Dear design team,

We sell garden tools under several badges and want a robotic lawn mower for lawns of up to 600 m², made for us under contract. We plan 30,000 a year. The ex-works cost should be near €160, without dock and boundary wire. Each badge has its own colour on the upper side, and we don't want new tooling for that.

It must work with our existing wire and dock. The dock gives 25.5 V at 2 A through a tongue 54 mm wide and 14 mm high, centred 121 mm above the ground. Two sprung slots in it, 36.6 mm apart, each take a contact blade. The mower may arrive 12 mm off to either side.

In a ten-hour day it should pass over at least as much ground as the lawn has. We ask for a cut at least 160 mm wide, 20 m/min, an hour of mowing per charge and less than two hours of charging. The owner sets the cutting height, at least from 30 to 50 mm, in steps of 6 mm or less, and must be able to read the setting. It has to climb a 35% slope.

It stays outdoors from spring to autumn, in sun and rain, so we need IP44. Our dock's roof and the carton limit it to 560 x 390 x 270 mm. It should weigh no more than 10 kg, and one person must be able to carry it with one hand, with the blades facing away.

It has to pass EN 50636-2-107. The blades must stand within 2 s after someone stops or lifts the mower. Anyone must be able to stop it with one push from above. It will meet trees, furniture and toys all day, and should turn away without shoving them.

Owners change blades and battery themselves with ordinary tools.

Kind regards,
Product management, garden

**Design reasoning**

**What the lawn asks for**

I plan with 9 kg. On a 35% slope the weight pulls back with 9 x 9.81 x 0.33 = 29 N. Long grass adds about 15% of the weight, 13 N, so the wheels must push with 42 N. Carrying by hand gets a factor of two: 180 N on the handle. A bump at 22 m/min brings 0.5 x 9 x 0.37² = 0.6 J.

A cut of 178 mm at 22 m/min passes over 235 m² an hour. With one hour of mowing and about 1.5 of charging, a ten-hour day holds four runs, or 940 m².

**Two driven wheels and two casters**

A steered front axle needs a third actuator and can't turn on the spot. Two rear wheels that differ in speed do both jobs, and two casters follow at the nose. The cost aim settles it.

Each wheel is 204 mm over its cleats and needs 42 x 0.102 / 2 = 2.1 N m on the slope. The gearmotor gives 3.5 N m rated and 6 peak, at 34.3 rpm, which makes 22 m/min. The two motors lie in one line across the rear, with 54 mm between their end caps for the leads. A 6901 bearing beside each wheel carries the shaft.

At 6 N m the shaft's two flats press on their hub with up to about 86 MPa, too much for a plastic wheel. A die-cast zinc hub, which yields at just over 200 MPa, takes that and passes it on through a 22 mm hexagon, at about 12 MPa.

Motors, wheels and pack lie near the axle, which leaves the nose light. Two steel blocks there add 0.5 kg, or 1.3 N m about the axle.

**Blades that give way**

A rigid steel bar of 180 x 20 x 2 mm holds about 9 J at 3,300 rpm and hits a root with all of it. Three small blades that swing on a disc hold about 0.8 J each and fold back. Each weighs 2.6 g and pulls outward with 22 N, enough to stand straight in grass. Its second hole lets the owner turn it end for end.

The motor drives the disc directly: 0.17 N m at 3,300 rpm is 59 W. A belt would add pulleys and a tensioner. A guard surrounds the disc, open toward the grass at the front and combed at the rear.

**Height in less than one turn**

A motor for the height would cost more than a knob. The cutter slides 30 mm on three rods, moved by a screw with 12 mm lead. With the knob straight on that screw, 30 mm would take 2.5 turns, and a scale round the knob couldn't show the setting. Gears of 30 to 12 and 24 to 20 teeth speed it up threefold, so that 300° covers 25 to 55 mm, with a click every 50°, or 5 mm.

Such a steep screw can run back. Less than 1.3 kg hangs on it, which makes at most 13 N x 12 / 2π x 3 = 0.07 N m at the knob. The weakest ball detent holds 8 N x 22 mm = 0.18 N m. The knob's end stops are on the chassis cover, so the gears don't take a forced turn.

**A sealed box under a loose shell**

Sealing the outer shell would mean sealing the part that has to move. So a tub and its cover form the dry room, and the shell floats over them on four rubber posts. Closed-cell foam, squeezed from 4.2 to 2.6 mm, seals the rim under 16 screws. Lip seals close the wheel shafts, O-rings the knob and the stop button's posts, and a rolling rubber boot the cutter's opening.

Sensing a bump by motor current would let the wheels push with up to 2 x 6 / 0.102 = 118 N. Instead the shell gives way by 5 mm, and magnets in it pass over Hall chips. In a front collision two buffers take the last 3.5 mm.

Each caster drops 10 mm when it leaves the ground and takes a magnet away from its sensor. It falls by its own weight, so its two bushes must lie in line: their bore is reamed in one pass after moulding. One bent 8 mm rod is stem, leg and axle. Even with half the weight on one caster, 44 N x 31.6 mm / 50 mm³ gives 28 MPa, and 304 steel yields at about 200.

**Power and wiring**

The dock's 25.5 V suits six lithium cells in series, full at 25.2 V. They hold 22.2 V x 2.6 Ah = 58 Wh, good for 1.15 h at a mean of 50 W. At 2 A the charge takes 1.3 h plus its tail.

One main board lies over the rear bay. The console's ribbon is long enough to plug in with the cover held 200 mm above the tub. The cable from shell to tub has a loop for the float, and the battery lead has one so that its plug comes out with the pack. The stop switch drops a relay that puts a brake resistor across the motor bridges.

**Materials and processes at 30,000 a year**

This volume pays for injection moulds, and moulded bosses and ribs save most brackets.
- The shell's pieces, the lids, the wheel faces and the knob are ASA, which stands sunlight. The top cover and keypad lid carry the badge's colour, so a new badge needs only other granulate.
- Tub, wheels, handle, height housing, motor carrier and guard are PP-GF30, which is cheap, stiff and takes up hardly any water. The tub needs three slides for its side openings. The chassis cover is PC-ABS.
- Disc, motor flanges and socket plate are PA6-GF30. Acetal gears run against a PA6 idler.
- Both halves of both caster wheels come from one PP mould.
- Tyres, posts and boot are pressed rubber.
- Blades are stamped from 420 stainless, hardened and ground. Brackets and contacts are stamped, and the disc's hub is turned from hexagon bar.

Motors, pack, bearings, lead screw, lip seals, O-rings, display and keypad are bought.

**Assembly and service**

The drives are built on the bench and screwed to the tub from outside. The bearing's inner ring is backed by a tube while the shaft is drawn in, and the lip seal goes in last, over a fitting sleeve. Cutter, housing and gears follow, timed by a pin. Boards come next, then the complete cover, casters, guard, disc, battery and wheels, and last the shell, its top cover and the lids.

The owner reaches the blades from below with a screwdriver, and the battery under a hatch with six screws.

**Check against the brief**

- Size: met, about 509 x 350 x 243 mm, plus 5 mm of float, within 560 x 390 x 270 mm.
- Mass: planned at 9 kg against a limit of 10, but not shown yet; the masses of all pieces have to be added up.
- Cut: met, 178 mm wide (160 asked) and 25 to 55 mm high (30 to 50 asked), in 5 mm steps (6 allowed). Reading the setting: not met yet, as the scale's seven marks still need their figures.
- Speed and area: met by calculation, 22 m/min (20 asked) and 940 m² a day (600 asked).
- Slope: the torque is there; grip on wet grass is to be tested.
- Running time: 1.15 h by calculation. Charging: about 90 minutes, estimated. Both to be tested.
- Dock: the port catches the tongue 14 mm off to either side, so the 12 mm are met. Whether both contacts find their slots each time is to be tested on the existing dock.
- Carrying: met. The handle is at the tail, so the mower hangs nose down and can be held with its deck toward the leg. At 180 N the grip bends over the 116 mm between its two posts: 180 x 116 / 4 = 5.2 N m, or about 19 MPa, where PP-GF30 breaks at some 70.
- Stop with one push: met, the button is the highest point and moves 3 mm against springs of 17 to 24 N.
- Boundary wire: two coils at the nose pick up its signal; to be tested with the existing wire.
- IP44, EN 50636-2-107, the 2 s stop and the force of a bump: to be tested.
- Turning away without shoving: open. If the shell's 5 mm alone stop the mower, 0.6 J / 0.005 m = 120 N act on average, enough to shove a toy. The posts' stiffness, the sensors' trip point and the wheels' braking have to be worked out before release.
- Stop after a lift at the tail, where the handle is: not met. Both casters stay on the ground and the tilt chip must allow the 19° of a 35% slope, which puts the wheels, 252 mm behind the casters, about 80 mm up with the blades running, so the mower must also sense a lift at its tail before release; the model doesn't have a sensor for this yet. A handle that gives way upward before it takes the weight could work one. Its travel, guides and return spring have to be worked out, and so does a sensor behind the tub's wall that a bumpy lawn doesn't trip.
- Badge colours, and blade and battery change: met.
- Cost: not costed; parts, moulding and assembly have to be priced against the €160. The hand-set height, direct cutter drive, shared caster mould and bent-rod legs serve it.

Weak spots still open: the keypad lid's claws let go of their pin at an estimated 2 to 4 N when forced open, and clip on again; this needs a trial on first articles. A hard knock from below can push the cutting height past its detent, so a stronger ball plunger has to be sized for such a knock. The body shell's warp, the moulded bearing seats and the stop button's screwed joint must be checked on first mouldings.

design.py (build123d, millimetres) builds the pieces and their assembly, and ends with product, the parts list, where each made piece names the folder of its shop programs. Its other words: bodies: what moves as one, the first standing still; joins: how the copies of a body hold; joints: a tree, each at 0 in the pose drawn; stops: copies that meet at the end of a range; couples: gears, screws, belts and cables; followers: pushed along until they touch; rolls: how it runs on the floor; springs: their two ends; cables: drawn only; order: each copy with the way it comes from, and how far; show: about six seconds of the product at work; along: threaded on before the wire is fixed; slings: cloth or cord fast to two bodies; bends: pressed aside as the other moves; yearly: how many are made in a year; spec: the ratings, loads, sizes and flows of such a product; drives: what moves each axis. Part 1 of 4:

FILE: design.py
"""Robotic lawn mower: a floating shell over a sealed chassis, two driven wheels, two casters and a three-blade disc.

x runs from the nose to the tail, the left flank is at -y, and the origin lies on the ground under the rear axle.
An outline is a list of corners (x, y, radius), counter-clockwise; a symmetric one gives its +y half, from the tail to the nose.
"""
import math
from functools import cache
from itertools import accumulate, pairwise

from build123d import *


# ---- Axes
AXLE_Z, WHEEL_R = 102, 102
DISC_X, CUT_Z, LIFT = -120, 40, 15  # the cut is set from 25 to 55
SWIVEL_X, SWIVEL_Y, TRAIL, CASTER_R = -270, 81, 18, 40
FLOAT = 5  # the shell gives way so far, forward and back
DROP = 10  # a caster sinks so far when it leaves the ground

# ---- Skin
SKIN, COVER_WALL, SEAM = 2.4, 3, 0.4  # walls of the shell's pieces, and the gap between them
UNDER = COVER_WALL + 0.2  # the body shell runs on at this depth under the top cover and the lids
SKIRT_Z, TAIL_Z, DECK_Z = 49, 88, 221
# Skirt, wheel arches and tail, from the nose round to the tail: foot (x, y), crease (x, y, z), inner edge (x, y, z)
APRON = [
    ((-369, 0), (-366, 0, 101), (-352, 0, 117)),
    ((-365, 46), (-362, 45, 101), (-349, 43, 117)),
    ((-350, 101), (-347.5, 99.5, 101), (-334, 94, 117)),
    ((-328, 133), (-326, 131, 101), (-315, 121, 117)),
    ((-288, 158), (-287, 155, 101), (-282, 140, 117)),
    ((-227, 168), (-227, 165.5, 101), (-226, 150, 117)),
    ((-180, 172), (-180, 169.5, 101), (-180, 153, 117)),
    ((-152, 173.5), (-152, 171, 101), (-156, 153, 117)),
    ((-130, 174.5), (-130, 172, 105), (-140, 152, 121)),
    ((-113, 175), (-113, 172.5, 122), (-128, 149, 135)),
    ((-101, 175), (-101, 172.3, 151), (-115, 144, 161)),
    ((-82, 175), (-82, 172, 184), (-91, 132, 192)),
    ((-48, 175), (-48, 171.3, 207), (-51, 116, 211)),
    ((0, 175), (0, 171, 216), (0, 110, 219)),
    ((48, 175.5), (47, 171, 205), (44, 110, 213)),
    ((84, 178), (79, 170, 186), (69, 109, 207)),
    ((110, 178), (101, 166, 172), (85, 104, 200)),
    ((128, 159), (120, 149, 169), (95, 94, 194)),
    ((137, 117), (132, 113, 169), (99, 76, 191)),
    ((139.5, 60), (135.5, 59, 169), (100, 42, 190)),
    ((140, 0), (136, 0, 169), (100, 0, 190)),
]
# Flanks and shoulders: foot (x, y), crease (x, y, z), edge of the deck (x, y)
HULL = [
    ((-363, 0), (-360.5, 0, 137), (-343, 0)),
    ((-360, 45), (-358, 44, 137), (-341, 35)),
    ((-351.5, 84), (-350, 82, 137), (-337, 55)),
    ((-329, 123), (-325, 118, 141), (-316, 65)),
    ((-289, 149), (-287, 138, 151), (-284, 76)),
    ((-227, 160), (-227, 150, 166), (-227, 97)),
    ((-170, 166.5), (-170, 157.5, 174.5), (-170, 111)),
    ((-110, 168.5), (-110, 163, 180), (-108, 121)),
    ((-60, 165), (-60, 160, 183), (-55, 124)),
    ((-10, 150), (-10, 143, 186), (-5, 125)),
    ((40, 148), (40, 138, 184), (38, 125)),
    ((82, 147), (79, 137, 180), (72, 124)),
    ((113, 134), (104, 126, 178), (90, 116)),
    ((126, 106), (114, 102, 178), (97, 96)),
    ((127, 55), (114.5, 52, 178), (97, 50)),
    ((127, 0), (114.5, 0, 178), (97, 0)),
]
APRON_FOOT_Z, HULL_FOOT_Z = 40, 90
DECK = [(-375, 146), (-342, 160), (-312, 173), (-268, 189), (-227, 200), (-187, 208.5), (-143, 215), (-98, 218.7), (-45, 220.6), (20, DECK_Z), (80, DECK_Z), (145, DECK_Z)]  # (x, z)
CROWN = [(-300, 171), (-262, 191), (-235, 203), (-190, 218), (-146, 225.5), (-101, 230), (-61, 232), (0, 233), (40, 233), (80, 233)]  # top of the raised panel
# Sides of the raised panel: foot on the deck (x, y), edge of the crown (x, y, rise over the deck)
BULGE = [
    ((-292, 0), (-280, 0, 5)), ((-286, 21), (-276, 15, 5)), ((-262, 35), (-257, 25, 5)), ((-227, 52), (-225, 42, 6)), ((-187, 69), (-187, 52, 10)),
    ((-146, 81), (-146, 57, 11)), ((-100, 88), (-100, 60, 11)), ((-48, 90), (-48, 61, 12)), ((-22, 85), (-22, 61, 12)), ((2, 77), (2, 61, 12)),
    ((26, 76), (26, 61, 12)), ((48, 75.5), (44, 61, 12)), ((59, 71), (52, 59, 12)), ((62.5, 58), (54, 50, 12)), ((62.5, 30), (54, 27, 12)), ((62.5, 0), (54, 0, 12)),
]
PANEL = [(93, 85.5, 14), (-6, 85.5, 50), (-36, 101, 50), (-150, 96, 330), (-268, 39, 160), (-315, 23, 9)]  # black top panel
PANEL_RIM = 7
COVER_EDGE = [(160, 200, 0), (-83, 200, 0), (-83, 158, 0), (-175, 155, 455), (-346, 79, 0), (-355.5, 36, 200)]  # orange top cover
COVER_SLANT = [(-84, 185), (-84, 60), (-40, 60), (-40, 141)]  # its joint down the lip of the arch (x, z)
UNDERLAY = [(92.3, 116, 30), (-80, 116, 20), (-140, 185, 0), (-390, 185, 0)]  # the body shell under the top cover
SHOULDER_CORE = (214, 90, 0, -240, 130)  # within this oblong each shoulder is cored out, beside the top cover
ARCH_R = 103.5
ARCH = [(105.5, 80, 0), (97.5, AXLE_Z + ARCH_R, 100), (-95, AXLE_Z + ARCH_R, 98), (-103, SKIRT_Z + 0.5, 19), (-140, SKIRT_Z, 0), (-140, 20, 0), (105.5, 20, 0)]  # (x, z)
RIB_Z, RIB_PITCH, RIB_H, RIB_OUT, RIBS = 53, 11, 9.5, 1.9, 4
RIB_END = [(-400, 30), (-147, 30), (-217, 110), (-400, 110)]  # the ribs end on a slant (x, z)
BAND_Z, BAND_OUT, BAND_MARGIN, BAND_HOLLOW = (50.5, 100), 0.8, 9, 0.6  # the raised band that carries the ribs
CHIN = [(-338, SKIRT_Z), (-364, 41), (-400, 41)]  # the lip under the nose (x, z); it hangs lower than the skirt
GATE_HOLE = (-161.5, 5.5)  # under the height lid, where the sprue is drilled out: x, diameter
GUSSETS, GUSSET = (-230, -128), [(180, 105), (180, 220), (128, 220), (129, 160)]  # inside each flank: x, and (y, z)
TAIL_NOTCH = [(165, 80, 0), (135, 122, 8), (93, 124, 3), (78, 143, 8)]  # (y, z)
TRIM_NOTCH = [(87, 80, 0), (65, 119, 8)]
TRIM_POCKETS = [[(12, 124), (43, 124), (49, 139), (15, 139)], [(50, 124), (68, 124), (85, 98), (109, 98), (88, 119), (74, 139), (56, 139)], [(118, 98), (143, 98), (131, 116), (102, 117)]]
TRIM_MIDDLE = [(6, 124), (9, 139)]
HEIGHT_LID = [(-72, 61, 2), (-106, 96, 0), (-168, 96, 0), (-190, 51, 4)]
KEYPAD_LID = [(64, 110, 0), (-34, 110, 0), (-61.5, 59, 2)]
KEYPAD_LID_END = 64
STOP_X, STOP_L, STOP_W, STOP_TOP = 69, 41, 71, 243
STOP_NOTCH = (42.5, 44)  # from this x to the tail, and its half width

LID_GAP, PIVOT_BACK = 2.3, 9  # gap ahead of each lid, and its hinge behind the edge
HINGES = {"height": (HEIGHT_LID[-1][0] + PIVOT_BACK, 213.5), "keypad": (KEYPAD_LID[-1][0] + PIVOT_BACK, 226)}  # (x, z)
LID_OPEN = {"height": 82, "keypad": 94}
LID_WIDTH = {"height": 179.8, "keypad": 185.2}  # over a small flat at each widest corner, where the gate is cut off
LID_CATCHES = {"height": (-82, 52, 227.6), "keypad": (46, 53, 229.4)}  # top of the magnets that hold each lid shut
CATCH_MAGNET, KEEPER = (6, 2), (3.2, 7, 0.5)
PIN_D, PIN_L, CLAW_Y, EAR_Y, BRACKET_T = 3, 60, 23.1, 25, 1.2  # hinge
BRACKET_DROP, BRACKET_SCREW, BRACKET_W, EAR_R = 13, (-15.2, 14), 20, 3.2
FINGER_R, FINGER_SCOOP = 13, (48, 3.5, 2)  # the height lid's notch; radius, reach and depth of the scoop behind it
KNOB_WINDOW = (78, 100, 30, DISC_X + 3)  # with room for a finger on each side of the knob
COVER_SCREWS = [(-341, 60, 138), (GUSSETS[0], 124.5, 166), (-110, 135, 189), (66, 120, 200)]  # foot of each boss of the top cover
COVER_PILOT = 8.5
POSTS = [(-205, 86, 158), (68, 93.5, 177)]  # foot of each shell post (x, y, z)
POST_H, POST_FOOT, POST_SPIGOT, POST_PLATE_T, POST_PLATE_BORE = 33, 3, (5.4, 2.5), 1, 23.2
POST_INSERT, INSERT_FLOOR = (7, 8), 1.5  # brass, M4, bonded in the post's head: across flats, length
BUFFER, BUFFER_Y, BUFFER_Z, BUFFER_GAP = (15, 12.6, 15, 13), 77, 110, 1.5  # rubber buffer: foot, tip, height, stud; it takes up a collision after this gap
CLIPS = [(-300, -56, 158, 180), (-176, -130, 174, -90)]  # foot of each boss for a clip of the nose cable, and the way to the cable
CLIP_PILOT, CLIP_REACH, CLIP_BAND, NOSE_CABLE = 13, 10.5, 1.2, 5
PORT_X, PORT_BACK, PORT_Z = -363.5, -326, 121
PORT_BEZEL = [(53, 109, 2), (47, 133, 2)]  # (y, z)
PORT_SCREW = (-331, 37)
PORT_ROOF = 131
CONTACT_Y, CONTACT_T, CONTACT_W, CONTACT_LEGS = 12, 0.6, 9, (4.5, 6, 13)
STUD_X, STUD_Y, STUD_Z, STUD_L, STUD_D, STUD_HEAD = -288, 3, 182, 11, 2, (3.6, 1.6)
BUMP_MAGNET = (22, 58, 207)
TRIM_SCREW = (121, 100, 162)

# ---- Screws for plastics: diameter, pilot hole, clearance hole, boss
S29, S35 = (2.9, 2.3, 3.3, 5.8), (3.5, 2.8, 4, 7)

# ---- Chassis
WALL, CASE_WALL = 2.5, 3.5  # of the fittings, and of the tub and its cover
RIM_LOW, RIM_HIGH, RAMP = 101, 136, (-196, -146)  # the sealing rim steps down toward the nose
RIM_T, RIM_OUT, GROOVE, GROOVE_DEPTH = 5, 5.5, (-0.3, 2.9), 2.6
TUB = [(105, 110, 20), (-222, 110, 10), (-233, 62, 14), (-256, 42, 18), (-294, 42, 16), (-312, 62, 8), (-331, 62, 8)]
RIM = [*TUB[:3], TUB[-1]]  # the rim runs straight past the tub's waist
LOCATORS, LOCATOR_L = [(105, 25, 0), (78, 110, 90), (-110, 110, 90), (-331, 14, 180)], 6.5  # tapered tabs lead the cover into the tub: x, y, outward
FLOOR_Z, BAY_Z, BAY_X, BAY_ARC = 82, 66, -36, 112  # the rear bay hangs lower, and clears the guard by an arc
PLATFORM_X, PLATFORM_T = -335, 4  # each caster stands under a platform
PLATFORM = [(-214, 113, 0), (-236, 121, 20), (-252, 133, 14), (-292, 132, 22), (-304, 102, 10), (-315, 95, 10), (PLATFORM_X, 80, 20), (PLATFORM_X, 55, 0), (-250, 30, 0), (-214, 60, 0)]
BUFFER_X, BUFFER_LUG = PLATFORM_X - FLOAT + BUFFER_GAP + BUFFER[2], 4  # the lug that holds each buffer: its face and thickness
HANDLE_SCREW, HANDLE_Z = (116, 58), (75, 93)
HANDLE_SEAT, HANDLE_POST = (78, 81), 8.9
GASKET_PROUD, GASKET_PLAY, GASKET_W, GASKET_T = 1.6, 0.1, 4.25, 3  # rim gasket in its groove; hatch gasket
RIM_SCREWS = [(116, 42, 0), (50, 121, 90), (-51, 121, 90), (-135, 121, 90), (-206, 121, 90), (-243, 73, 90), (-297, 73, 90), (-342, 46, 180)]  # x, y, the way the lug points
POCKET = (62, 154, 55, 92)  # battery: length, width, middle x, roof z
HATCH, HATCH_GAP = (73, 167, 55.5), 2.15
HATCH_SCREWS = [(x, y) for x in (16, 96) for y in (-74, 0, 74)]
BATTERY, BATTERY_Z, PAD = (58, 150, 21), BAY_Z + 1, (30, 20, 5)  # six 18650 cells and their protection board; foam pad
BATTERY_LEAD, BATTERY_PLUG, MAIN_SWITCH = (55, -62), (8, 16, 9), (53, 94)  # the pack's socket stands up through the pocket's roof
SWITCH_BODY, SWITCH_CUT, SWITCH_PANEL = (19, 12.7), (19.4, 13), 1.5  # rocker switch 21 x 15, for panels to 2.5
SWITCH_GASKET, SWITCH_Z = (23, 17, 1.5), BAY_Z - 1
BOARD, BOARD_Z, BOARD_T = (122, 194, 27), 128, 1.6  # main board: length, width, middle x
BOARD_SCREWS = [(82, 92), (82, -92), (-29, 90), (-29, -90), (-29, 0), (62, 0)]
PLUGS = {"left drive": (-24, -58), "cutter": (-24, 22), "right drive": (-24, 66), "nose": (4, -89), "battery": (48, -88), "coils": (4, 89), "switch": (74, -81), "console": (74, -32)}
RIBBON_PLUG, TAIL_PLUG, SENSOR_PLUG, COIL_PLUG, LIFT_PLUG = (56, -32), (20, 0), (-12, 40), (-314, 0), (-267, 36)  # on the console, the coil board and the lift board
LIFT_BOARD, LIFT_BOARD_Z, LIFT_SCREW, LIFT_SENSOR_Y = (16, 113, -268), 146, (-268, 20), 54  # it hangs in the cover, between the casters' magnets
LEAD_FORKS, LEAD_FORK_Y, LEAD_FORK_Z, LIFT_LEAD = (-158, -110, -60), 80, 168, 3.7  # they hold its lead under the cover
NOSE_BOARD, NOSE_BOARD_Z, NOSE_SCREW = (18, 100, -317), 92, (-317, 26)
DIMPLES = [*((-296, y, FLOOR_Z) for y in (-27, 0, 27)), *((-334, y, RIM_LOW - RIM_T) for y in (-28, 0, 28)), (34, MAIN_SWITCH[1], BAY_Z), (96, 28, BAY_Z), (96, -28, BAY_Z)]  # in the underside; blind
NOSE_SLOTS = [(-323, 6.5), (-323, 27)]
NOSE_SOCKET, SOCKET_PANEL = (-164, 101), 3  # the nose cable's socket in the left wall (x, z)
WEIGHT, WEIGHT_Y, WEIGHT_SCREW = (40, 22, 37), 112, 12
NOSE_TOP, FRONT_TOP, SIDE_TOP, PLATEAU_Z = 107.5, POSTS[0][2], POSTS[1][2], 204
COVER_SIDE = [(-350, 90), (120, 90), (120, SIDE_TOP), (-184, SIDE_TOP, 4), (-188, FRONT_TOP, 1), (-282, FRONT_TOP, 6), (-290, NOSE_TOP, 4), (-350, NOSE_TOP)]  # (x, z)
PLATEAU = (264, 140, 10, -36)
POST_BASE, POST_PITCH = 30, 21
BREATHER = (-212, 45)
CONSOLE, CONSOLE_Z = (120, 122, 24), 192  # console board: length, width, middle x
CONSOLE_SCREWS = [(-28, 53), (44, 53)]
DISPLAY, DISPLAY_X, KEYPAD, KEYPAD_X, KEY_PITCH, KEYPAD_TAIL = (29, 53), -17, (86, 82), 4, 13.5, (39, 0)
TAIL_SLOT = (3, 14, 1.4, *KEYPAD_TAIL)  # in the cover and the console board, for the keypad's tail
PLINTH, PLINTH_Z, STEP_Z, STOP_FOOT, STOP_TRAVEL, STOP_POST = (38, 78), 222.5, 229, 225.5, 3, 20
STOP_GUIDE_Z, STOP_BAR, STOP_RING, STOP_WASHER = 205.8, (50, 8, 1.2), (5.5, 1.5), (6.4, 12, 1.6)
STOP_SEAT = 8.3  # it squeezes each greased ring by 14 %
STOP_SWITCH, STOP_PLUNGER, STOP_STROKE, STOP_PINS = (5.3, 13.3, 7), (3, 2, 3.8), 3.3, (-4, 0, 4)  # case, and its plunger's place, diameter and height; it trips after 0.8
SPRING_Z = STEP_Z + STOP_WASHER[2]
SPRING_D, SPRING_WIRE, SPRING_L = 10, 0.8, STOP_TOP - SKIN - SPRING_Z

# ---- Drive
COLLAR_Y, FLANGE_T, FLANGE_SCREW, GEARBOX_PCD = 119, 4, (24, 19), 35
GEARBOX, DRIVE_MOTOR, SHAFT_D, SHAFT_FLATS = (42, 46), (38, 46), 12, 10.1
WHEEL_Y, TREAD_W, TYRE_R, RIM_R, FACE_R = 146.5, 33, 95.5, 91, 82.5
TYRE_STRETCH = 1.9  # the tyre's bore is moulded 2 % under the rim
BARB = (1.7, 3.5, 14)  # ten at the rim's outer edge, each in a pocket of the tyre: height, width, length
CLEATS, CLEAT_W, CLEAT_FOOT, CLEAT_TIP = 20, 14.5, 6.4, 4
WEB = (0.5, 3)  # of the wheel, outward from its middle
HUB_AF, HUB_L = 22, 10
SPOKES = (90, 210, 330)
SPOKE_W, SPOKE_SLOT, FACE_WALL, FACE_PEG = 22.5, (26, 76, 9), 2, 55

# ---- Casters
ROD_D, ROD_BEND, LEG_OFFSET, LEG_Z, STEM_TOP, AXLE_END = 8, 10, 26, 90, 141.5, 23.5
STEM_BUSH, STEM_SEATS, TOWER_D, SHIM_T, CROSS_PIN = (10, 7.5, 15, 1), (107, 123), 15, 1, 2.5  # bush: outside, length, flange, its thickness
SEAT_LEAD = 0.4  # lead-in for each bush
CAP_Z, CAP_TOP, STEM_MAGNET = STEM_SEATS[1] + STEM_BUSH[3] + DROP, 148, (15, 5)  # the cap on each stem ends the drop, and holds a magnet
CASTER_W, CASTER_HUB, CASTER_SPACER, M8_WASHER = 40, 10, 8, (8.4, 16, 1.6)

# ---- Cutter
DISC_R, DISC_T, BLADE, BLADE_HOLES, PIVOT_R = 74, 2.5, (36, 18, 0.6), (11, 25), 64
DISC_Z = CUT_Z + 1
GUARD_R, GUARD_Z, GUARD_FOOT, GUARD_SCREW_R, COMB = 100.5, 53, 36, 27, 19
FINGERS, TOOTH_Z, FINGER_RIB = [(57, -81), (71, -70)], 44, (2, 7)  # y and tip of the guard's fingers; their teeth end above the blades
BLADE_INSERT = (6, 7, 9, 1)  # across flats, length under the head, the head's diameter and height
MOTOR_Z, CUTTER_MOTOR, MOTOR_PCD, HUB_TOP = 66, (57, 55), 38, 62
CUP_R, CUP_FLOOR, ARM_Z, BUSH, OPENING_R, BOOT_Z = 33.5, 4, 118, (108, 132), 48, 93
MOTOR_SLEEVE, M4_WASHER = (4.5, 6), (4.3, 9, 0.8)  # the motor's screws bear on steel, and not on the cup's floor
BOOT_NECK, BOOT_RIM, BOOT_TOP, CLAMP = CUP_R + 1.4, OPENING_R + WALL + 1.6, BOOT_Z + 3.5, (7, 0.6)  # radii under the two ear clamps, once pinched; their width and thickness
HOUSING, HOUSING_FOOT, HOUSING_TOP, HOUSING_SCREW = (114, 194, 50), 93, 160, (48, 85)
LIFT_Y, LEAD, NUT_PITCH, CUTTER_LEAD_Y = -66, 12, 25, 14
NEAR_GUIDE, FAR_GUIDES, GUIDE_BORE, ROD_SEATS = (-24, -62), [(17, 68), (-17, 68)], 8.1, (92, 148)  # from the cutter's axis
MODULE, KNOB_TEETH, PINION_TEETH, IDLER_TEETH, LIFT_TEETH, SHIFT = 2, 30, 12, 24, 20, 0.3
GEAR_Z, GEAR_T, PLATE_Z, SOCKET_TOP, SOCKET_D = 160.8, 7, 176, 194, 30
SOCKET_KEYS = (90, 200, 340)  # uneven, so that the knob goes in one way only
KNOB_R, KNOB_FOOT, KNOB_TOP, STEM_D, DETENT_R = 27, PLATEAU_Z + 0.1, 220, 25, 22
KNOB_RIB, KNOB_STOP, KNOB_SEAT = 2.4, (20, 22.5, 6), 198.5  # the rib's width; radii and height of the wall that it stops on
KNOB_TURN = 360 * LIFT / LEAD * PINION_TEETH / KNOB_TEETH * LIFT_TEETH / IDLER_TEETH  # each way
DETENTS = [k * KNOB_TURN / 3 for k in range(-3, 4)]  # one for every 5 mm
TIMING_HOLE, TIMING_TURN = (18.5, 90, 3), KNOB_TURN * (BUSH[0] - ROD_SEATS[0]) / LIFT  # radius, way, diameter: with the carrier down on its seats, a pin goes through socket gear and housing
FIRST_MESH, SECOND_MESH = MODULE * (KNOB_TEETH + PINION_TEETH) / 2, MODULE * (IDLER_TEETH + LIFT_TEETH) / 2
IDLER_Y = (FIRST_MESH ** 2 - SECOND_MESH ** 2 + LIFT_Y ** 2) / (2 * LIFT_Y)
IDLER = (DISC_X + math.sqrt(FIRST_MESH ** 2 - IDLER_Y ** 2), IDLER_Y)


def slope(degrees):
    return math.tan(math.radians(degrees))


def polar(radius, degrees, centre=(0, 0)):
    return centre[0] + radius * math.cos(math.radians(degrees)), centre[1] + radius * math.sin(math.radians(degrees))


def both(half):
    """A whole outline, or a whole list of places, from its +y half."""
    return [*half, *((p[0], -p[1], *p[2:]) for p in reversed(half) if p[1])]


def across(half):
    """A whole outline in (y, z) from its +y half, which rises."""
    return [*half, *((-p[0], *p[1:]) for p in reversed(half))]


def oblong(length, width, radius=0, x=0, y=0):
    return [(x + i * length / 2, y + j * width / 2, radius) for i, j in ((1, 1), (-1, 1), (-1, -1), (1, -1))]


def hexagon(across_flats, radius=0):
    return [(*polar(across_flats / math.sqrt(3), 60 * k), radius) for k in range(6)]


def outline(corners, z=0, grow=0):
    """The wire through these corners at height z, moved outward by grow."""
    points, turns = [Vector(c[0], c[1], z) for c in corners], []
    sense = math.copysign(1, sum(a.cross(b).Z for a, b in pairwise(points + points[:1])))
    for k, corner in enumerate(corners):
        come, go = (points[k] - points[k - 1]).normalized(), (points[(k + 1) % len(points)] - points[k]).normalized()
        bend = math.atan2(come.cross(go).Z, come.dot(go))
        tip = points[k] + (come + go).cross(Vector(0, 0, sense)) * (grow / (1 + come.dot(go)))
        radius = max(corner[2] + grow * math.copysign(1, bend * sense), 0.3) if corner[2:] and corner[2] else 0
        reach = radius * math.tan(abs(bend) / 2)
        turns.append((tip - come * reach, tip + (go - come).normalized() * radius * (1 / math.cos(bend / 2) - 1), tip + go * reach))
    edges = []
    for k, ((start, middle, end), following) in enumerate(pairwise(turns + turns[:1])):
        assert (following[0] - end).dot(points[(k + 1) % len(points)] - points[k]) > -1e-6, f"the radius at {corners[k]} runs into the next"
        edges += [Edge.make_three_point_arc(start, middle, end)] if (end - start).length > 1e-6 else []
        edges += [Edge.make_line(end, following[0])] if (following[0] - end).length > 1e-6 else []
    return Wire(edges)


def prism(corners, z0, z1, grow=0, draft=0, on=Plane.XY):
    """The outline from z0 to z1; with draft it narrows on its way."""
    if not draft:
        return on.location * Solid.extrude(Face(outline(corners, z0, grow)), (0, 0, z1 - z0))
    return on.location * Solid.make_loft([outline(corners, z0, grow), outline(corners, z1, grow - abs(z1 - z0) * slope(draft))], ruled=True)


def sideways(corners, half=220, grow=0):
    """An outline in (x, z), right through the machine."""
    return prism(corners, -half, half, grow, on=Plane.XZ)


def peg(x, y, z0, z1, d, draft=0.8, on=Plane.XY):
    """A round boss or hole, d across at z0, that narrows toward z1."""
    axis, height = Plane((x, y, z0), z_dir=(0, 0, z1 - z0)), abs(z1 - z0)
    return on.location * (Solid.make_cone(d / 2, d / 2 - height * slope(draft), height, axis) if draft else Solid.make_cylinder(d / 2, height, axis))


def turned(profile, x=0, y=0):
    """A section in (r, z), revolved about an upright axis."""
    return Pos(x, y) * Solid.revolve(Plane.XZ.location * Face(outline(profile)), 360, Axis.Z)


def height_of(profile, x):
    (x0, z0), (x1, z1) = next(pair for pair in pairwise(profile) if pair[1][0] >= x)
    return z0 + (z1 - z0) * (x - x0) / (x1 - x0)


def below(profile, depth):
    """All that lies depth under a side profile."""
    points = [Vector(x, -220, z) for x, z in profile]
    top = Edge.make_spline([p + (points[min(k + 1, len(points) - 1)] - points[max(k - 1, 0)]).normalized().cross(Vector(0, -depth, 0)) for k, p in enumerate(points)])
    corners = [top @ 1, Vector((top @ 1).X, -220, 0), Vector((top @ 0).X, -220, 0), top @ 0]
    return Solid.extrude(Face(Wire([top, *(Edge.make_line(a, b) for a, b in pairwise(corners))])), (0, 440, 0))


def sunk(rows, depths):
    """Rows of points up a surface, with each facet between them moved inward by its depth."""
    out = []
    for k, row in enumerate(rows):
        before, after, moved = rows[max(k - 1, 0)], rows[min(k + 1, len(rows) - 1)], []
        for i, point in enumerate(row):
            along = (after[i] - point).normalized() + (point - before[i]).normalized() if point.Y else Vector(0, 1 if k == 0 else -1, 0)
            facets = [((row[j + 1] - row[j]).cross(along).normalized(), depths[j]) for j in (i - 1, i) if 0 <= j < len(row) - 1]
            (n, a), (m, b) = facets[0], facets[-1]
            c = n.dot(m)
            shift = n * a if c > 0.9999 else (n * (a - c * b) + m * (b - c * a)) / (1 - c * c)
            moved.append(point - shift)
        out.append(moved)
    return out


def ringed(rows, pace):
    """A solid lofted through rings, each a fair curve through one point of every row and of its mirror image."""
    steps = [0, *accumulate((b - a).length for a, b in pairwise(pace))]
    halves = []
    for points in zip(*rows):
        speeds = [Vector(0, points[1].Y / steps[1], 0), Vector(0, -points[-2].Y / (steps[-1] - steps[-2]), 0)]
        halves.append(Edge.make_spline(list(points), speeds, parameters=steps, scale=False))
    sides = [halves, [half.mirror(Plane.XZ) for half in halves]]
    ends = [Face(Wire([side[k] for side in sides])) for k in (0, -1)]
    return Solid(Shell([*(Face.make_surface_from_curves(a, b) for side in sides for a, b in pairwise(side)), *ends]))


def at_level(a, b, z):
    """Where the line from a to b passes the height z."""
    return a + (b - a) * ((z - a.Z) / (b.Z - a.Z))


def apron_rows(depth):
    return sunk([[Vector(*foot, APRON_FOOT_Z), Vector(crease), Vector(inner)] for foot, crease, inner in APRON], (depth, depth))


APRON_PACE = [Vector(row[1]) for row in APRON]


@cache
def apron(depth=0):
    """Skirt, wheel arches and tail, depth under their outer face."""
    return ringed([[at_level(foot, crease, APRON_FOOT_Z - depth), crease, inner, Vector(-60 + (inner.X + 60) / 2, inner.Y / 2, 140 - depth)] for foot, crease, inner in apron_rows(depth)], APRON_PACE)


@cache
def hull(flank=0, top=0):
    """Flanks, shoulders and deck."""
    rows = sunk([[Vector(*foot, HULL_FOOT_Z), Vector(crease), Vector(*edge, height_of(DECK, edge[0]))] for foot, crease, edge in HULL], (flank, top))
    rows = [[at_level(foot, crease, HULL_FOOT_Z), crease, over := edge + (edge - crease).normalized() * 9, Vector(over.X, over.Y, 260)] for foot, crease, edge in rows]
    return (ringed(rows, [Vector(row[1]) for row in HULL]) & below(DECK, top)).solid()


@cache
def bulge(depth=0):
    """The raised panel that holds the lids."""
    rows = [[Vector(*foot, height_of(DECK, foot[0])), Vector(x, y, height_of(DECK, x) + rise)] for foot, (x, y, rise) in BULGE]
    rows = [[Vector((low := foot - (edge - foot) * 0.3).X, low.Y, 150), low, high := edge + (edge - foot) * 0.3, Vector(high.X, high.Y, 260)] for foot, edge in sunk(rows, (depth,))]
    return (ringed(rows, [Vector(*row[0]) for row in BULGE]) & below(CROWN, depth)).solid()


@cache
def roof(flank=0, top=0):
    return hull(flank, top).fuse(bulge(top))


def cover_field(grow=0):
    """The room over the part of the skin that the top cover takes."""
    field = prism(both(COVER_EDGE), 260, 60, grow + 1.7, 1).cut(sideways(COVER_SLANT, grow=-grow))
    return field.cut(panel_field(-grow))


def panel_field(grow=0):
    return prism(both(PANEL), 140, 260, grow + 1.2, 1)


def lid_field(shape, grow=0, ahead=0):
    """The room over a lid; ahead moves its front edge."""
    inside_rim = [(KEYPAD_LID_END + PANEL_RIM, PANEL[0][1], 18), *PANEL[1:-1], (*PANEL[-1][:2], 0)]
    ends = [(x + 10 if x == KEYPAD_LID_END else x - ahead * (k >= len(shape) - 2), y, r) for k, (x, y, r) in enumerate(shape)]
    return (prism(both(inside_rim), 245, 190, grow - PANEL_RIM + 0.2, 1) & prism(both(ends), 244, 191, grow + 0.2, 1)).solid()


def on_skirt(levels):
    """A swelling round the skirt, through levels of (z, how far it stands out)."""
    faces = {out: apron_rows(-out) for z, out in levels}
    return ringed([[at_level(*faces[out][k][:2], z) for z, out in levels] for k in range(len(APRON))], APRON_PACE)


def bumper():
    """A raised band, and the ribs on it."""
    low, high = BAND_Z
    band = on_skirt([(low, -0.5), (low + 0.5, BAND_OUT), (high - 1, BAND_OUT), (high, -0.5)])
    ribs = on_skirt([(RIB_Z + k * RIB_PITCH + dz, out) for k in range(RIBS) for dz, out in ((0, -0.3), (1.2, RIB_OUT), (RIB_H - 2.4, RIB_OUT), (RIB_H, -0.3))])
    return [band & sideways(RIB_END, grow=BAND_MARGIN), ribs & sideways(RIB_END)]


# ---------------------------------------------------------------- floating shell

def shell_cups():
    """Sunk cups of the body shell: x, y, underside of the floor, bore, hole in the floor."""
    return [*((x, y, z - SKIN, 8.4, S35[2]) for x, y, z in both(COVER_SCREWS)),
            *((x, y, z + POST_H, 13.4, 4.5) for x, y, z in both(POSTS)),
            *((x, y, PORT_ROOF, 7, 3.4) for x, y in both([PORT_SCREW]))]


def bracket_screws():
    return [(x + BRACKET_SCREW[0], side * BRACKET_SCREW[1], z - BRACKET_DROP) for x, z in HINGES.values() for side in (1, -1)]


def make_body_shell(gate_hole=True):
    lids = (HEIGHT_LID, KEYPAD_LID)
    ears = [peg(x, y, 100, 250, 16, 0) for x, y, z in both(COVER_SCREWS[-1:])]
    seats = roof(UNDER, UNDER) & prism(both(UNDERLAY), HULL_FOOT_Z + 2, 250).fuse(*ears)
    hinge_windows = [lid_field(shape, SEAM + 1.5, LID_GAP - SEAM) & prism(oblong(60, 230, 0, x - 16), 195, 240) for shape, (x, z) in zip(lids, HINGES.values())]
    recess = Compound([cover_field(SEAM), *(lid_field(shape, SEAM, LID_GAP - SEAM) for shape in lids)]).cut(seats.cut(*hinge_windows))
    raised = panel_field(-SEAM - SKIN).cut(*(lid_field(shape, SEAM + 2, LID_GAP - SEAM) for shape in lids))
    shoulders = [prism(oblong(*SHOULDER_CORE[:4], side * SHOULDER_CORE[4]), 125, 190, 0, 1).cut(prism(both(COVER_EDGE[2:]), 260, 60, SEAM + SKIN + 1.7, 1)).solid() for side in (1, -1)]
    gussets = [prism(oblong(1.3, 400, 0, x), 104, 221, 0, -0.55) & prism([(side * y, z) for y, z in GUSSET], x - 5, x + 5, on=Plane.YZ) for x in GUSSETS for side in (1, -1)]
    face, foot = PLATFORM_X - FLOAT - 0.1, RIM_LOW - PLATFORM_T - 1
    anvils = [prism(oblong(length, width, 0, face - length / 2, side * BUFFER_Y + dy), foot, 170, 0, -0.55) for side in (1, -1) for length, width, dy in ((2, 14, -1), (25, 1.3, 1.5), (25, 1.3, -5))]  # the buffers meet these
    catches, (magnet, thick) = both(list(LID_CATCHES.values())), CATCH_MAGNET
    rib_x, (scoop, reach, deep) = HEIGHT_LID[0][0] + SEAM, FINGER_SCOOP
    rib_z = height_of(CROWN, rib_x)
    with BuildPart() as room:
        add(roof(SKIN, UNDER + SKIN))
        add([roof(SKIN, SKIN) & raised, hull(SKIN + 0.6, SKIN) & Compound(shoulders)])
        add(apron(SKIN) & prism(oblong(340, 400, 0, -230), 0, 250))
        add(apron(SKIN - BAND_HOLLOW) & sideways([(x, min(z, BAND_Z[1] - 2 * SKIN)) for x, z in RIB_END]))
        add([*gussets, *anvils, *(peg(x, y, z - thick - 1.8, 250, 10.5, -1) for x, y, z in catches),
             *(peg(x, y, z, 250, bore + 2 * 2, -1) for x, y, z, bore, hole in shell_cups()),
             *(peg(x, y, z, 250, S29[3], -0.6) for x, y, z in bracket_screws()),
             *(peg(x, y, z, 250, 11.5, -0.6) for x, y, z in both([BUMP_MAGNET])),
             *(peg(x, y, z, 250, S35[3], -0.6) for x, y, z, way in CLIPS),
             prism(oblong(5.4, 2 * STUD_Y + 5.4, 2.6, STUD_X), STUD_Z - 7, 200, 0, -0.6)], mode=Mode.SUBTRACT)
    with BuildPart() as shell:
        add([apron(), roof(), *bumper()])
        add([sideways(ARCH), sideways([(-400, 0), (200, 0), (200, SKIRT_Z), *CHIN]), prism(oblong(200, 400, 0, 190), 0, 100)], mode=Mode.SUBTRACT)
        add(recess, mode=Mode.SUBTRACT)
        add(room.part, mode=Mode.SUBTRACT)
        add([prism(oblong(*KNOB_WINDOW), 240, 205, 0, 1),  # height knob
             turned([(0, rib_z - deep), (scoop - reach, rib_z - deep), (scoop + reach, rib_z + deep), (0, rib_z + deep)], rib_x + reach - scoop) & prism(oblong(16, 60, 0, rib_x + 4), 220, 240),  # for the finger that lifts the lid
             prism(oblong(150, 2 * STOP_NOTCH[1] + 1, 0, 30), 240, 210, 0, 1),  # console and stop button
             prism(across(PORT_BEZEL), -372, -345, 0.5, 0.6, on=Plane.YZ),  # charging port
             *(turned([(0, z - 1), (hole / 2, z - 1), (hole / 2, z + SKIN), (bore / 2, z + SKIN), (bore / 2 + (250 - z) * slope(1), 250), (0, 250)], x, y) for x, y, z, bore, hole in shell_cups()),
             *(prism(hexagon(POST_INSERT[0]), z + POST_H, z + POST_H + SKIN, 0.15, on=Plane((x, y, 0))) for x, y, z in both(POSTS)),
             *(peg(x, y, z, z + 11.5, S29[1]) for x, y, z in bracket_screws()), *(peg(x, y, z, z + CLIP_PILOT, S35[1]) for x, y, z, way in CLIPS),
             *(turned([(0, z), (4.08, z), (4.05, z + 3), (3.4, z + 3), (3.05, z + 19), (0, z + 19)], x, y) for x, y, z in both([BUMP_MAGNET])),
             *(turned([(0, z - thick), (magnet / 2 + 0.05, z - thick), (magnet / 2 + 0.08, z - 0.3), (4, z - 0.3), (4.2, 240), (0, 240)], x, y) for x, y, z in catches),
             *(turned([(0, 170), (1.04, 170), (1.04, STUD_Z - 0.6), (2, STUD_Z - 0.6), (2, 190), (0, 190)], STUD_X, y) for y in (STUD_Y, -STUD_Y))], mode=Mode.SUBTRACT)  # rain studs
        if gate_hole:
            add(peg(GATE_HOLE[0], 0, 210, 240, GATE_HOLE[1], 0), mode=Mode.SUBTRACT)
    return shell.part


def tail_cut():
    return [sideways(ARCH), prism(oblong(100, 400, 0, 130), 0, TAIL_Z), prism(across(TAIL_NOTCH), 100, 160, on=Plane.YZ)]


def make_top_cover():
    bosses = both([*COVER_SCREWS, TRIM_SCREW])
    with BuildPart() as room:
        add([apron(COVER_WALL), hull(COVER_WALL, COVER_WALL)])
        add([peg(x, y, z, z + 25, S35[3] - 0.4, -0.6) for x, y, z in bosses], mode=Mode.SUBTRACT)
    with BuildPart() as cover:
        add([apron(), hull()])
        add(cover_field(), mode=Mode.INTERSECT)
        add(tail_cut(), mode=Mode.SUBTRACT)
        add(room.part, mode=Mode.SUBTRACT)
        add([peg(x, y, z, z + COVER_PILOT, S35[1]) for x, y, z in bosses], mode=Mode.SUBTRACT)
    return cover.part


def lid(shape, name, cut):
    """A lid of the raised panel, with two seats for the magnets' keepers, and two claws that let go of the hinge pin if it is forced."""
    (x, z), mouth = HINGES[name], PIN_D / 2 - 0.16
    claw = [(x + 2.9, z + 9, 0), (x - 2.9, z + 9, 0), (x - 2.5, z - 2.8, 0), (x + 2.5, z - 2.8, 0)]
    throat = [(x + mouth, z, 0), (x - mouth, z, 0), (x - mouth, z - 1.2, 0), (x - 1.8, z - 2.9, 0), (x + 1.8, z - 2.9, 0), (x + mouth, z - 1.2, 0)]
    with BuildPart() as room:
        add(roof(SKIN, SKIN))
        add([prism(claw, y - 1, y + 1, on=Plane.XZ) for y in (CLAW_Y, -CLAW_Y)], mode=Mode.SUBTRACT)
        add([prism(oblong(5, 1.5, 0, x, side * (PIN_L / 2 + 1.2)), z - 1.5, z + 9, 0, -0.6) for side in (1, -1)], mode=Mode.SUBTRACT)  # keep the pin from walking out
        add([turned([(0, top + 0.1), (1.5, top + 0.1), (1.5, top + KEEPER[2]), (3.3, top + KEEPER[2]), (3.5, 240), (0, 240)], u, v) for u, v, top in both([LID_CATCHES[name]])], mode=Mode.SUBTRACT)
    with BuildPart() as part:
        add(roof() & lid_field(shape) & prism(oblong(500, LID_WIDTH[name]), 190, 245))
        add(cut, mode=Mode.SUBTRACT)
        add(room.part, mode=Mode.SUBTRACT)
        add([peg(x, z, -CLAW_Y - 2, CLAW_Y + 2, PIN_D, 0, on=Plane.XZ), sideways(throat, CLAW_Y + 2)], mode=Mode.SUBTRACT)
    return part.part


def make_height_lid():
    return lid(HEIGHT_LID, "height", peg(HEIGHT_LID[0][0] + 4, 0, 220, 240, 2 * FINGER_R, -1))


def make_keypad_lid():
    return lid(KEYPAD_LID, "keypad", prism(oblong(60, 2 * STOP_NOTCH[1], 2, STOP_NOTCH[0] + 30), 215, 240, 0, -1))


def make_rear_trim():
    x, y, z = TRIM_SCREW
    edge = [(160, TAIL_Z + 2, 0), (138, 128, 6), (y + 14, 131, 0), (y + 8, z, 0), (y - 8, z, 0), (y - 14, 149, 0)]
    pockets = [across(TRIM_MIDDLE), *([(side * u, v) for u, v in pocket] for pocket in TRIM_POCKETS for side in (1, -1))]
    frame = prism(across(TAIL_NOTCH), 100, 145, 0, 0.8, on=Plane.YZ).cut(*(prism(pocket, 145, 100, 0.3, 0.8, on=Plane.YZ) for pocket in pockets))
    tabs = [prism(oblong(14, 2.6, 0, side * y, z - 1.3), 140, x - 5, 0, 0.6, on=Plane.YZ) for side in (1, -1)]
    with BuildPart() as trim:
        add([apron(1.4) & frame, apron(UNDER)])
        add(prism(across(edge), 100, 145, 0.5, 0.8, on=Plane.YZ), mode=Mode.INTERSECT)
        add([apron(UNDER + 2.2).cut(*tabs), prism(across(TRIM_NOTCH), 100, 145, 0, -0.8, on=Plane.YZ)], mode=Mode.SUBTRACT)
        add([prism(oblong(12, S35[2], 1.9, x - 4, side * y), z - 5, z + 2) for side in (1, -1)], mode=Mode.SUBTRACT)
    return trim.part


def make_charging_port():
    mouth, throat, throat_x, sleeve_x = oblong(82, 20, 3, 0, PORT_Z), oblong(56, 16, 3, 0, PORT_Z), -346, -353

    def funnel(wall):
        return Plane.YZ.location * Solid.make_loft([outline(mouth, PORT_X, wall), outline(throat, throat_x, wall), outline(throat, PORT_BACK - SKIN * (not wall), wall - 0.25)], ruled=True)

    with BuildPart() as port:
        add(prism(across(PORT_BEZEL), PORT_X, sleeve_x, 0, 1, on=Plane.YZ))
        add([prism([(side * 20, 111.2), (side * 50.4, 111.2), (side * 46.1, 128.3), (side * 20, 128.3)], sleeve_x, PORT_X + SKIN, 0, 1, on=Plane.YZ) for side in (1, -1)], mode=Mode.SUBTRACT)
        add(funnel(2.1) & prism(oblong(60, 120, 0, PORT_X + 31), 100, 140))
        add(prism(oblong(2 * PORT_SCREW[1] + 10, 2.05, 0, 0, PORT_ROOF - 1.1), PORT_BACK, sleeve_x - 1, 0, -0.55, on=Plane.YZ))  # ears
        add(funnel(0), mode=Mode.SUBTRACT)
        add([prism(oblong(12, 3.4, 1.6, x + 4.3, y), PORT_ROOF - 3, PORT_ROOF + 1) for x, y in both([PORT_SCREW])], mode=Mode.SUBTRACT)
        add([peg(y, PORT_Z, PORT_BACK - 3, PORT_BACK, 3.2, 0, on=Plane.YZ) for y in (CONTACT_Y, -CONTACT_Y)], mode=Mode.SUBTRACT)
    return port.part


def make_charging_contact():
    """The screw hole is the origin, and the blade stands up along z."""
    foot, reach, height = CONTACT_LEGS
    with BuildPart() as contact:
        add(sideways([(foot, 0), (foot, CONTACT_T), (-reach, CONTACT_T, 3 * CONTACT_T), (-reach, height), (-reach - CONTACT_T, height), (-reach - CONTACT_T, 0, 4 * CONTACT_T)], CONTACT_W / 2))
        Hole(1.6)
    return contact.part


def make_hinge_bracket():
    """The hinge's axis is the y axis."""
    top, (screw_x, screw_y), inner = -BRACKET_DROP, BRACKET_SCREW, EAR_Y - BRACKET_T / 2
    with BuildPart() as bracket:
        with BuildSketch(Plane.YZ):
            with Locations((0, top - BRACKET_T)):
                RectangleRounded(2 * (inner + BRACKET_T), 60, 2 * BRACKET_T, align=(Align.CENTER, Align.MIN))
            with Locations((0, top)):
                RectangleRounded(2 * inner, 58, BRACKET_T, align=(Align.CENTER, Align.MIN), mode=Mode.SUBTRACT)
        extrude(amount=EAR_R, both=True)
        with BuildSketch(Plane.XZ):
            with Locations((0, -10)):
                Rectangle(2 * EAR_R, 20)
            Circle(EAR_R)
            Circle(PIN_D / 2 + 0.1, mode=Mode.SUBTRACT)
        extrude(amount=EAR_Y + 1, both=True, mode=Mode.INTERSECT)
        add(prism([(EAR_R, BRACKET_W, 0), (screw_x - 4.5, BRACKET_W, 2), (screw_x - 4.5, -BRACKET_W, 2), (EAR_R, -BRACKET_W, 0)], top - BRACKET_T, top))
        with Locations((screw_x, screw_y, top), (screw_x, -screw_y, top)):
            Hole(S29[2] / 2)
    return bracket.part


def make_rain_stud():
    shank, head, height = STUD_D / 2, STUD_HEAD[0] / 2, STUD_HEAD[1]
    with BuildPart() as stud:
        add(turned([(0, -STUD_L), (shank - 0.3, -STUD_L), (shank, 0.3 - STUD_L), (shank, 0), (head, 0), (head, height, 0.6), (0, height)]))
    return stud.part


def make_shell_post():
    """A rubber column on a square foot, moulded onto a brass insert that stands up into a cup of the body shell."""
    seat = POST_H + SKIN - POST_INSERT[1]
    with BuildPart() as post:
        add(prism(oblong(POST_BASE, POST_BASE, 4), 0, POST_FOOT, 0, 2))
        add(turned([(0, 1), (11.5, 1), (11.5, 3), (11, 4.4), (10, 4.4), (9.5, 3.2), (8.8, 3.2), (8.3, 5), (6.8, 6), (6.4, POST_H), (0, POST_H)]))
        add([peg(0, 0, 0, seat - 2.5, 7.5, 1.5), prism(hexagon(POST_INSERT[0]), seat, POST_H)], mode=Mode.SUBTRACT)
        with GridLocations(POST_PITCH, POST_PITCH, 2, 2):
            Hole(POST_SPIGOT[0] / 2 + 0.05)
    return post.part

def make_post_plate():
    """It is screwed down on four spigots of the chassis cover, and squeezes the post's foot by a sixth."""
    with BuildPart() as plate:
        with BuildSketch():
            RectangleRounded(POST_BASE, POST_BASE, 4)
            Circle(POST_PLATE_BORE / 2, mode=Mode.SUBTRACT)
            with GridLocations(POST_PITCH, POST_PITCH, 2, 2):
                Circle(S29[2] / 2, mode=Mode.SUBTRACT)
        extrude(amount=POST_PLATE_T)
    return plate.part


# ---------------------------------------------------------------- chassis

def rim_at(x):
    return RIM_LOW if x < RAMP[0] else RIM_HIGH


def rim_band(low, high):
    """All between two heights, measured from the stepped rim."""
    line = [(-400, RIM_LOW), (RAMP[0], RIM_LOW), (RAMP[1], RIM_HIGH), (200, RIM_HIGH)]
    return sideways([*((x, z + low) for x, z in line), *((x, z + high) for x, z in reversed(line))])


def round_the_rim(half):
    return [(x, side * y, side * way) for x, y, way in half for side in (1, -1)]


def rim_screws():
    return round_the_rim(RIM_SCREWS)


def lugs(low, high):
    return [Pos(x, y) * Rot(Z=way) * prism([(4.5, 4.5, 4.4), (-8, 4.5), (-8, -4.5), (4.5, -4.5, 4.4)], rim_at(x), rim_at(x) + low + high, 0, 1) for x, y, way in rim_screws()]


def tub_form(wall):
    """The tub's outer form, or the room in it."""
    step = prism(oblong(400, 300, 0, BAY_X - 200), BAY_Z - 4, FLOOR_Z + wall, wall + 4, 12).fuse(peg(DISC_X, 0, BAY_Z - 4, FLOOR_Z + wall, 2 * (BAY_ARC + wall), 6))
    pocket = prism(oblong(*POCKET[:2], 4, POCKET[2]), BAY_Z - 1, POCKET[3] + wall, wall, 1)
    return prism(both(TUB), RIM_HIGH + wall, BAY_Z + wall, wall * (slope(1) - 1), 1).cut(step, pocket)


def round_the_disc(x, y):
    return [(DISC_X + i * x, j * y) for i in (1, -1) for j in (1, -1)]


def flange_screws():
    return [(i * FLANGE_SCREW[0], j * FLANGE_SCREW[1]) for i in (1, -1) for j in (1, -1)]


def handle_web(y, z0, z1, grow=0):
    """The web between the tub's tail and a post of the handle."""
    return prism(oblong(13, 2.1, 0, HANDLE_SCREW[0] - 5.9, y), z0, z1, grow, -0.55)


GUIDES = [(DISC_X + x, y) for x, y in (NEAR_GUIDE, *FAR_GUIDES)]
FLOOR_IN = FLOOR_Z + WALL
ROD_FOOT = FLOOR_IN + 1.5
# The inside of the left wall, where the nose cable's socket is seated: z points outward, and x upward
SOCKET_SEAT = Plane((NOSE_SOCKET[0], CASE_WALL - TUB[0][1] + (RIM_HIGH - NOSE_SOCKET[1]) * slope(1), NOSE_SOCKET[1]), x_dir=(0, -slope(1), 1), z_dir=(0, -1, -slope(1)))


def buffer_lug(y):
    """A fork on the platform, with two webs behind it."""
    top, back = BUFFER_Z + BUFFER[0] / 2, BUFFER_X + BUFFER_LUG
    webs = [prism(oblong(14, 2.2, 0, back + 5, y + dy), RIM_LOW, top, 0, 0.6) & sideways([(back - 3, RIM_LOW), (back + 12, RIM_LOW), (back, top), (back - 3, top)]) for dy in (7, -7)]
    slot = prism([(y + 2.1, BUFFER_Z - 2.1, 2), (y + 2.4, top + 1), (y - 2.4, top + 1), (y - 2.1, BUFFER_Z - 2.1, 2)], BUFFER_X - 1, back + 1, on=Plane.YZ)
    return prism(oblong(BUFFER_LUG, 17, 0, back - BUFFER_LUG / 2, y), RIM_LOW, top, 0, 0.5).fuse(*webs).cut(slot)


def make_tub():
    sides = (Plane.XZ, Plane.XZ.reverse())
    (low, high), bore = STEM_SEATS, STEM_BUSH[0] / 2
    with BuildPart() as room:
        add(tub_form(CASE_WALL))
        add([*(peg(x, y, BOARD_Z, BAY_Z, 7.5, -1.8) for x, y in BOARD_SCREWS),
             *(peg(x, y, BAY_Z + 12.5, BAY_Z, S35[3], -1) for x, y in HATCH_SCREWS),
             *(peg(x, y, NOSE_BOARD_Z, FLOOR_Z, S29[3], -1) for x, y in both([NOSE_SCREW])),
             peg(DISC_X, 0, BOOT_Z, FLOOR_Z, 2 * (OPENING_R + WALL), -1),
             *(peg(x, y, ROD_SEATS[0], FLOOR_Z, 12.5, -1) for x, y in [*GUIDES, (DISC_X, LIFT_Y)])], mode=Mode.SUBTRACT)
        seat = prism(oblong(*HOUSING, DISC_X), HOUSING_FOOT, FLOOR_Z, 0, -1).cut(prism(oblong(*HOUSING, DISC_X), HOUSING_FOOT, FLOOR_Z, -2, 1))
        add(seat.fuse(*(peg(x, y, HOUSING_FOOT, FLOOR_Z, S35[3], -1) for x, y in round_the_disc(*HOUSING_SCREW))), mode=Mode.SUBTRACT)
    with BuildPart() as tub:
        add(tub_form(0) & rim_band(-100, 0))
        add(prism(both(RIM), RIM_HIGH, RIM_LOW - RIM_T, RIM_OUT, 1) & rim_band(-RIM_T, 0))
        add([prism([(x, side * y, r) for x, y, r in PLATFORM], RIM_LOW - PLATFORM_T, RIM_LOW) for side in (1, -1)])
        add(lugs(-RIM_T, 0))
        add([part for x, y in both([HANDLE_SCREW]) for part in (peg(x, y, HANDLE_SEAT[1], RIM_HIGH, HANDLE_POST, -1), handle_web(y, HANDLE_SEAT[1], RIM_HIGH))])
        for y in (SWIVEL_Y, -SWIVEL_Y):  # a ribbed tower for each caster
            add([peg(SWIVEL_X, y, low + 3, RIM_LOW, TOWER_D + 7, -1), peg(SWIVEL_X, y, high, low, TOWER_D, -1)])
            add([Pos(SWIVEL_X, y) * Rot(Z=way) * prism(oblong(30, 2.2), RIM_LOW, high, 0, 0.6) & peg(SWIVEL_X, y, RIM_LOW, high, 29, 18.5) for way in (45, 135)])
        add([buffer_lug(y) for y in (BUFFER_Y, -BUFFER_Y)])
        for side in sides:  # collars and bosses of the gearmotors
            axle = Plane((0, 0, AXLE_Z), x_dir=(1, 0, 0), z_dir=side.z_dir)
            add([peg(0, 0, COLLAR_Y, 108, GEARBOX[0] + 8.5, -1, on=axle), *(peg(u, v, COLLAR_Y, 108, S35[3], -1, on=axle) for u, v in flange_screws())])
        add(room.part, mode=Mode.SUBTRACT)
        add(prism(both(RIM), RIM_LOW - 5, RIM_HIGH + 5, GROOVE[1]).cut(prism(both(RIM), RIM_LOW - 5, RIM_HIGH + 5, GROOVE[0])) & rim_band(-GROOVE_DEPTH, 2), mode=Mode.SUBTRACT)
        holes = [peg(DISC_X, 0, BOOT_Z, FLOOR_Z - 1, 2 * OPENING_R, -1), prism(oblong(*BATTERY_PLUG[:2], 0.5, *BATTERY_LEAD), POCKET[3], POCKET[3] + CASE_WALL, 4, 1)]
        holes += [prism(oblong(*SWITCH_CUT, 0, *MAIN_SWITCH), BAY_Z, BAY_Z + SWITCH_PANEL), prism(oblong(25, 18, 1, *MAIN_SWITCH), BAY_Z + SWITCH_PANEL, BAY_Z + CASE_WALL, 0, -3)]
        holes += [hole for x, y in both([HANDLE_SCREW]) for hole in (peg(x, y, HANDLE_SEAT[1], HANDLE_Z[1], S35[1]), peg(x, y, HANDLE_Z[1], RIM_HIGH, 4.8, -1))]
        for side in sides:
            axle = Plane((0, 0, AXLE_Z), x_dir=(1, 0, 0), z_dir=side.z_dir)
            holes += [peg(0, 0, COLLAR_Y, 104, GEARBOX[0] + 1, on=axle), peg(0, 0, COLLAR_Y, COLLAR_Y - 1, GEARBOX[0] + 1.8, 30, on=axle), *(peg(u, v, COLLAR_Y, COLLAR_Y - 9.8, S35[1], on=axle) for u, v in flange_screws())]
        holes += [peg(x, y, rim_at(x) - RIM_T, rim_at(x), S35[2] + 0.2) for x, y, way in rim_screws()]
        holes += [hole for x, y in BOARD_SCREWS for hole in (peg(x, y, BOARD_Z, BOARD_Z - 9, S29[1]), peg(x, y, BOARD_Z - 11.5, BAY_Z, 3.6, -1.8))]
        holes += [peg(x, y, BAY_Z, BAY_Z + 10.3, S35[1]) for x, y in HATCH_SCREWS]
        holes += [*(peg(x, y, z, z + 1, 4, 20) for x, y, z in DIMPLES), *(prism(oblong(2.6, 4.5, 0, x, y), FLOOR_Z, FLOOR_Z + 1, 0, 10) for x, y in both(NOSE_SLOTS))]
        holes += [peg(0, 0, -0.5, SOCKET_PANEL, 10.2, -2, on=SOCKET_SEAT), peg(0, 0, SOCKET_PANEL, SOCKET_PANEL + 1, 17, -10, on=SOCKET_SEAT)]
        holes += [peg(x, y, NOSE_BOARD_Z, NOSE_BOARD_Z - 8.5, S29[1]) for x, y in both([NOSE_SCREW])]
        holes += [peg(x, y, HOUSING_FOOT, FLOOR_IN, S35[1]) for x, y in round_the_disc(*HOUSING_SCREW)]
        holes += [peg(x, y, ROD_SEATS[0], ROD_FOOT, GUIDE_BORE, 0) for x, y in GUIDES] + [peg(DISC_X, LIFT_Y, ROD_SEATS[0], ROD_FOOT, 8.3, 0)]
        for side in (1, -1):  # the caster's bushes go into one H7 bore from both ends, so that its stem drops freely; screws of the nose weight
            holes += [turned([(0, 95), (8.8, 95), (8.5, low), (bore + SEAT_LEAD, low), (bore, low + SEAT_LEAD), (bore, high - SEAT_LEAD), (bore + SEAT_LEAD, high), (0, high)], SWIVEL_X, side * SWIVEL_Y)]
            holes += [peg(SWIVEL_X + dx, side * WEIGHT_Y, RIM_LOW - PLATFORM_T, RIM_LOW, 4.5) for dx in (WEIGHT_SCREW, -WEIGHT_SCREW)]
        add(holes, mode=Mode.SUBTRACT)
    return tub.part


def make_rim_gasket():
    """Soft closed-cell EPDM sponge, 35 to 65 kPa at a quarter's squeeze, so that the cover stays flat between its screws"""
    with BuildPart() as gasket:
        add(prism(both(RIM), RIM_LOW - 5, RIM_HIGH + 5, GROOVE[1] - GASKET_PLAY))
        add(prism(both(RIM), RIM_LOW - 5, RIM_HIGH + 5, GROOVE[0] + GASKET_PLAY), mode=Mode.SUBTRACT)
        add(rim_band(-GROOVE_DEPTH, GASKET_PROUD), mode=Mode.INTERSECT)  # the cover squeezes it flush with the rim
    return gasket.part


def post_screws():
    return [(x + i * POST_PITCH / 2, y + j * POST_PITCH / 2, z) for x, y, z in both(POSTS) for i in (1, -1) for j in (1, -1)]


def cover_form(wall):
    """The chassis cover's outer form, or the room under it."""
    body = prism(both(RIM), RIM_LOW - 5, SIDE_TOP + 1, 0.3 - wall, 0.8) & sideways(COVER_SIDE, grow=-wall)
    plateau = prism(oblong(*PLATEAU), SIDE_TOP - 7, PLATEAU_Z - wall, -wall, 8)
    wall = min(wall, WALL)
    plinth = prism(oblong(*PLINTH, 4, STOP_X), PLATEAU_Z - 5, PLINTH_Z - wall, -wall, 1)
    step = prism(oblong(STOP_L - 4.8, STOP_W - 4.8, 5.6, STOP_X), PLINTH_Z - 5, STEP_Z - wall, 0.1 - wall, 0.6)
    return body.fuse(plateau, plinth, step)


def locator(x, y, way):
    """A rib up the cover's wall, and its tapered end that enters the tub."""
    rim, place = rim_at(x), Pos(x, y) * Rot(Z=way)
    edge = -CASE_WALL - (RIM_HIGH - rim) * slope(1) - 0.2
    tip = Solid.make_loft([outline(oblong(3.4, 2, 0, edge - 1.7), rim), outline(oblong(1.4, 1.6, 0, edge - 2.5), rim - LOCATOR_L)], ruled=True)
    return place * prism(oblong(7, 2, 0, edge + 0.1), rim, SIDE_TOP, 0, -0.55), place * tip


def lead_fork(x):
    """The lift board's lead is pushed into its slot."""
    slot = [(LEAD_FORK_Y + y, z) for y, z in across([(LIFT_LEAD / 2 + 0.7, LEAD_FORK_Z - 5), (LIFT_LEAD / 2 - 0.15, LEAD_FORK_Z - 2), (LIFT_LEAD / 2 - 0.2, LEAD_FORK_Z + 2.5)])]
    return prism(oblong(2, 8, 0, x, LEAD_FORK_Y), LEAD_FORK_Z - 4, SIDE_TOP, 0, -0.6).cut(prism(slot, x - 2, x + 2, on=Plane.YZ))


STOP_POSTS = both([(STOP_X, STOP_POST)])
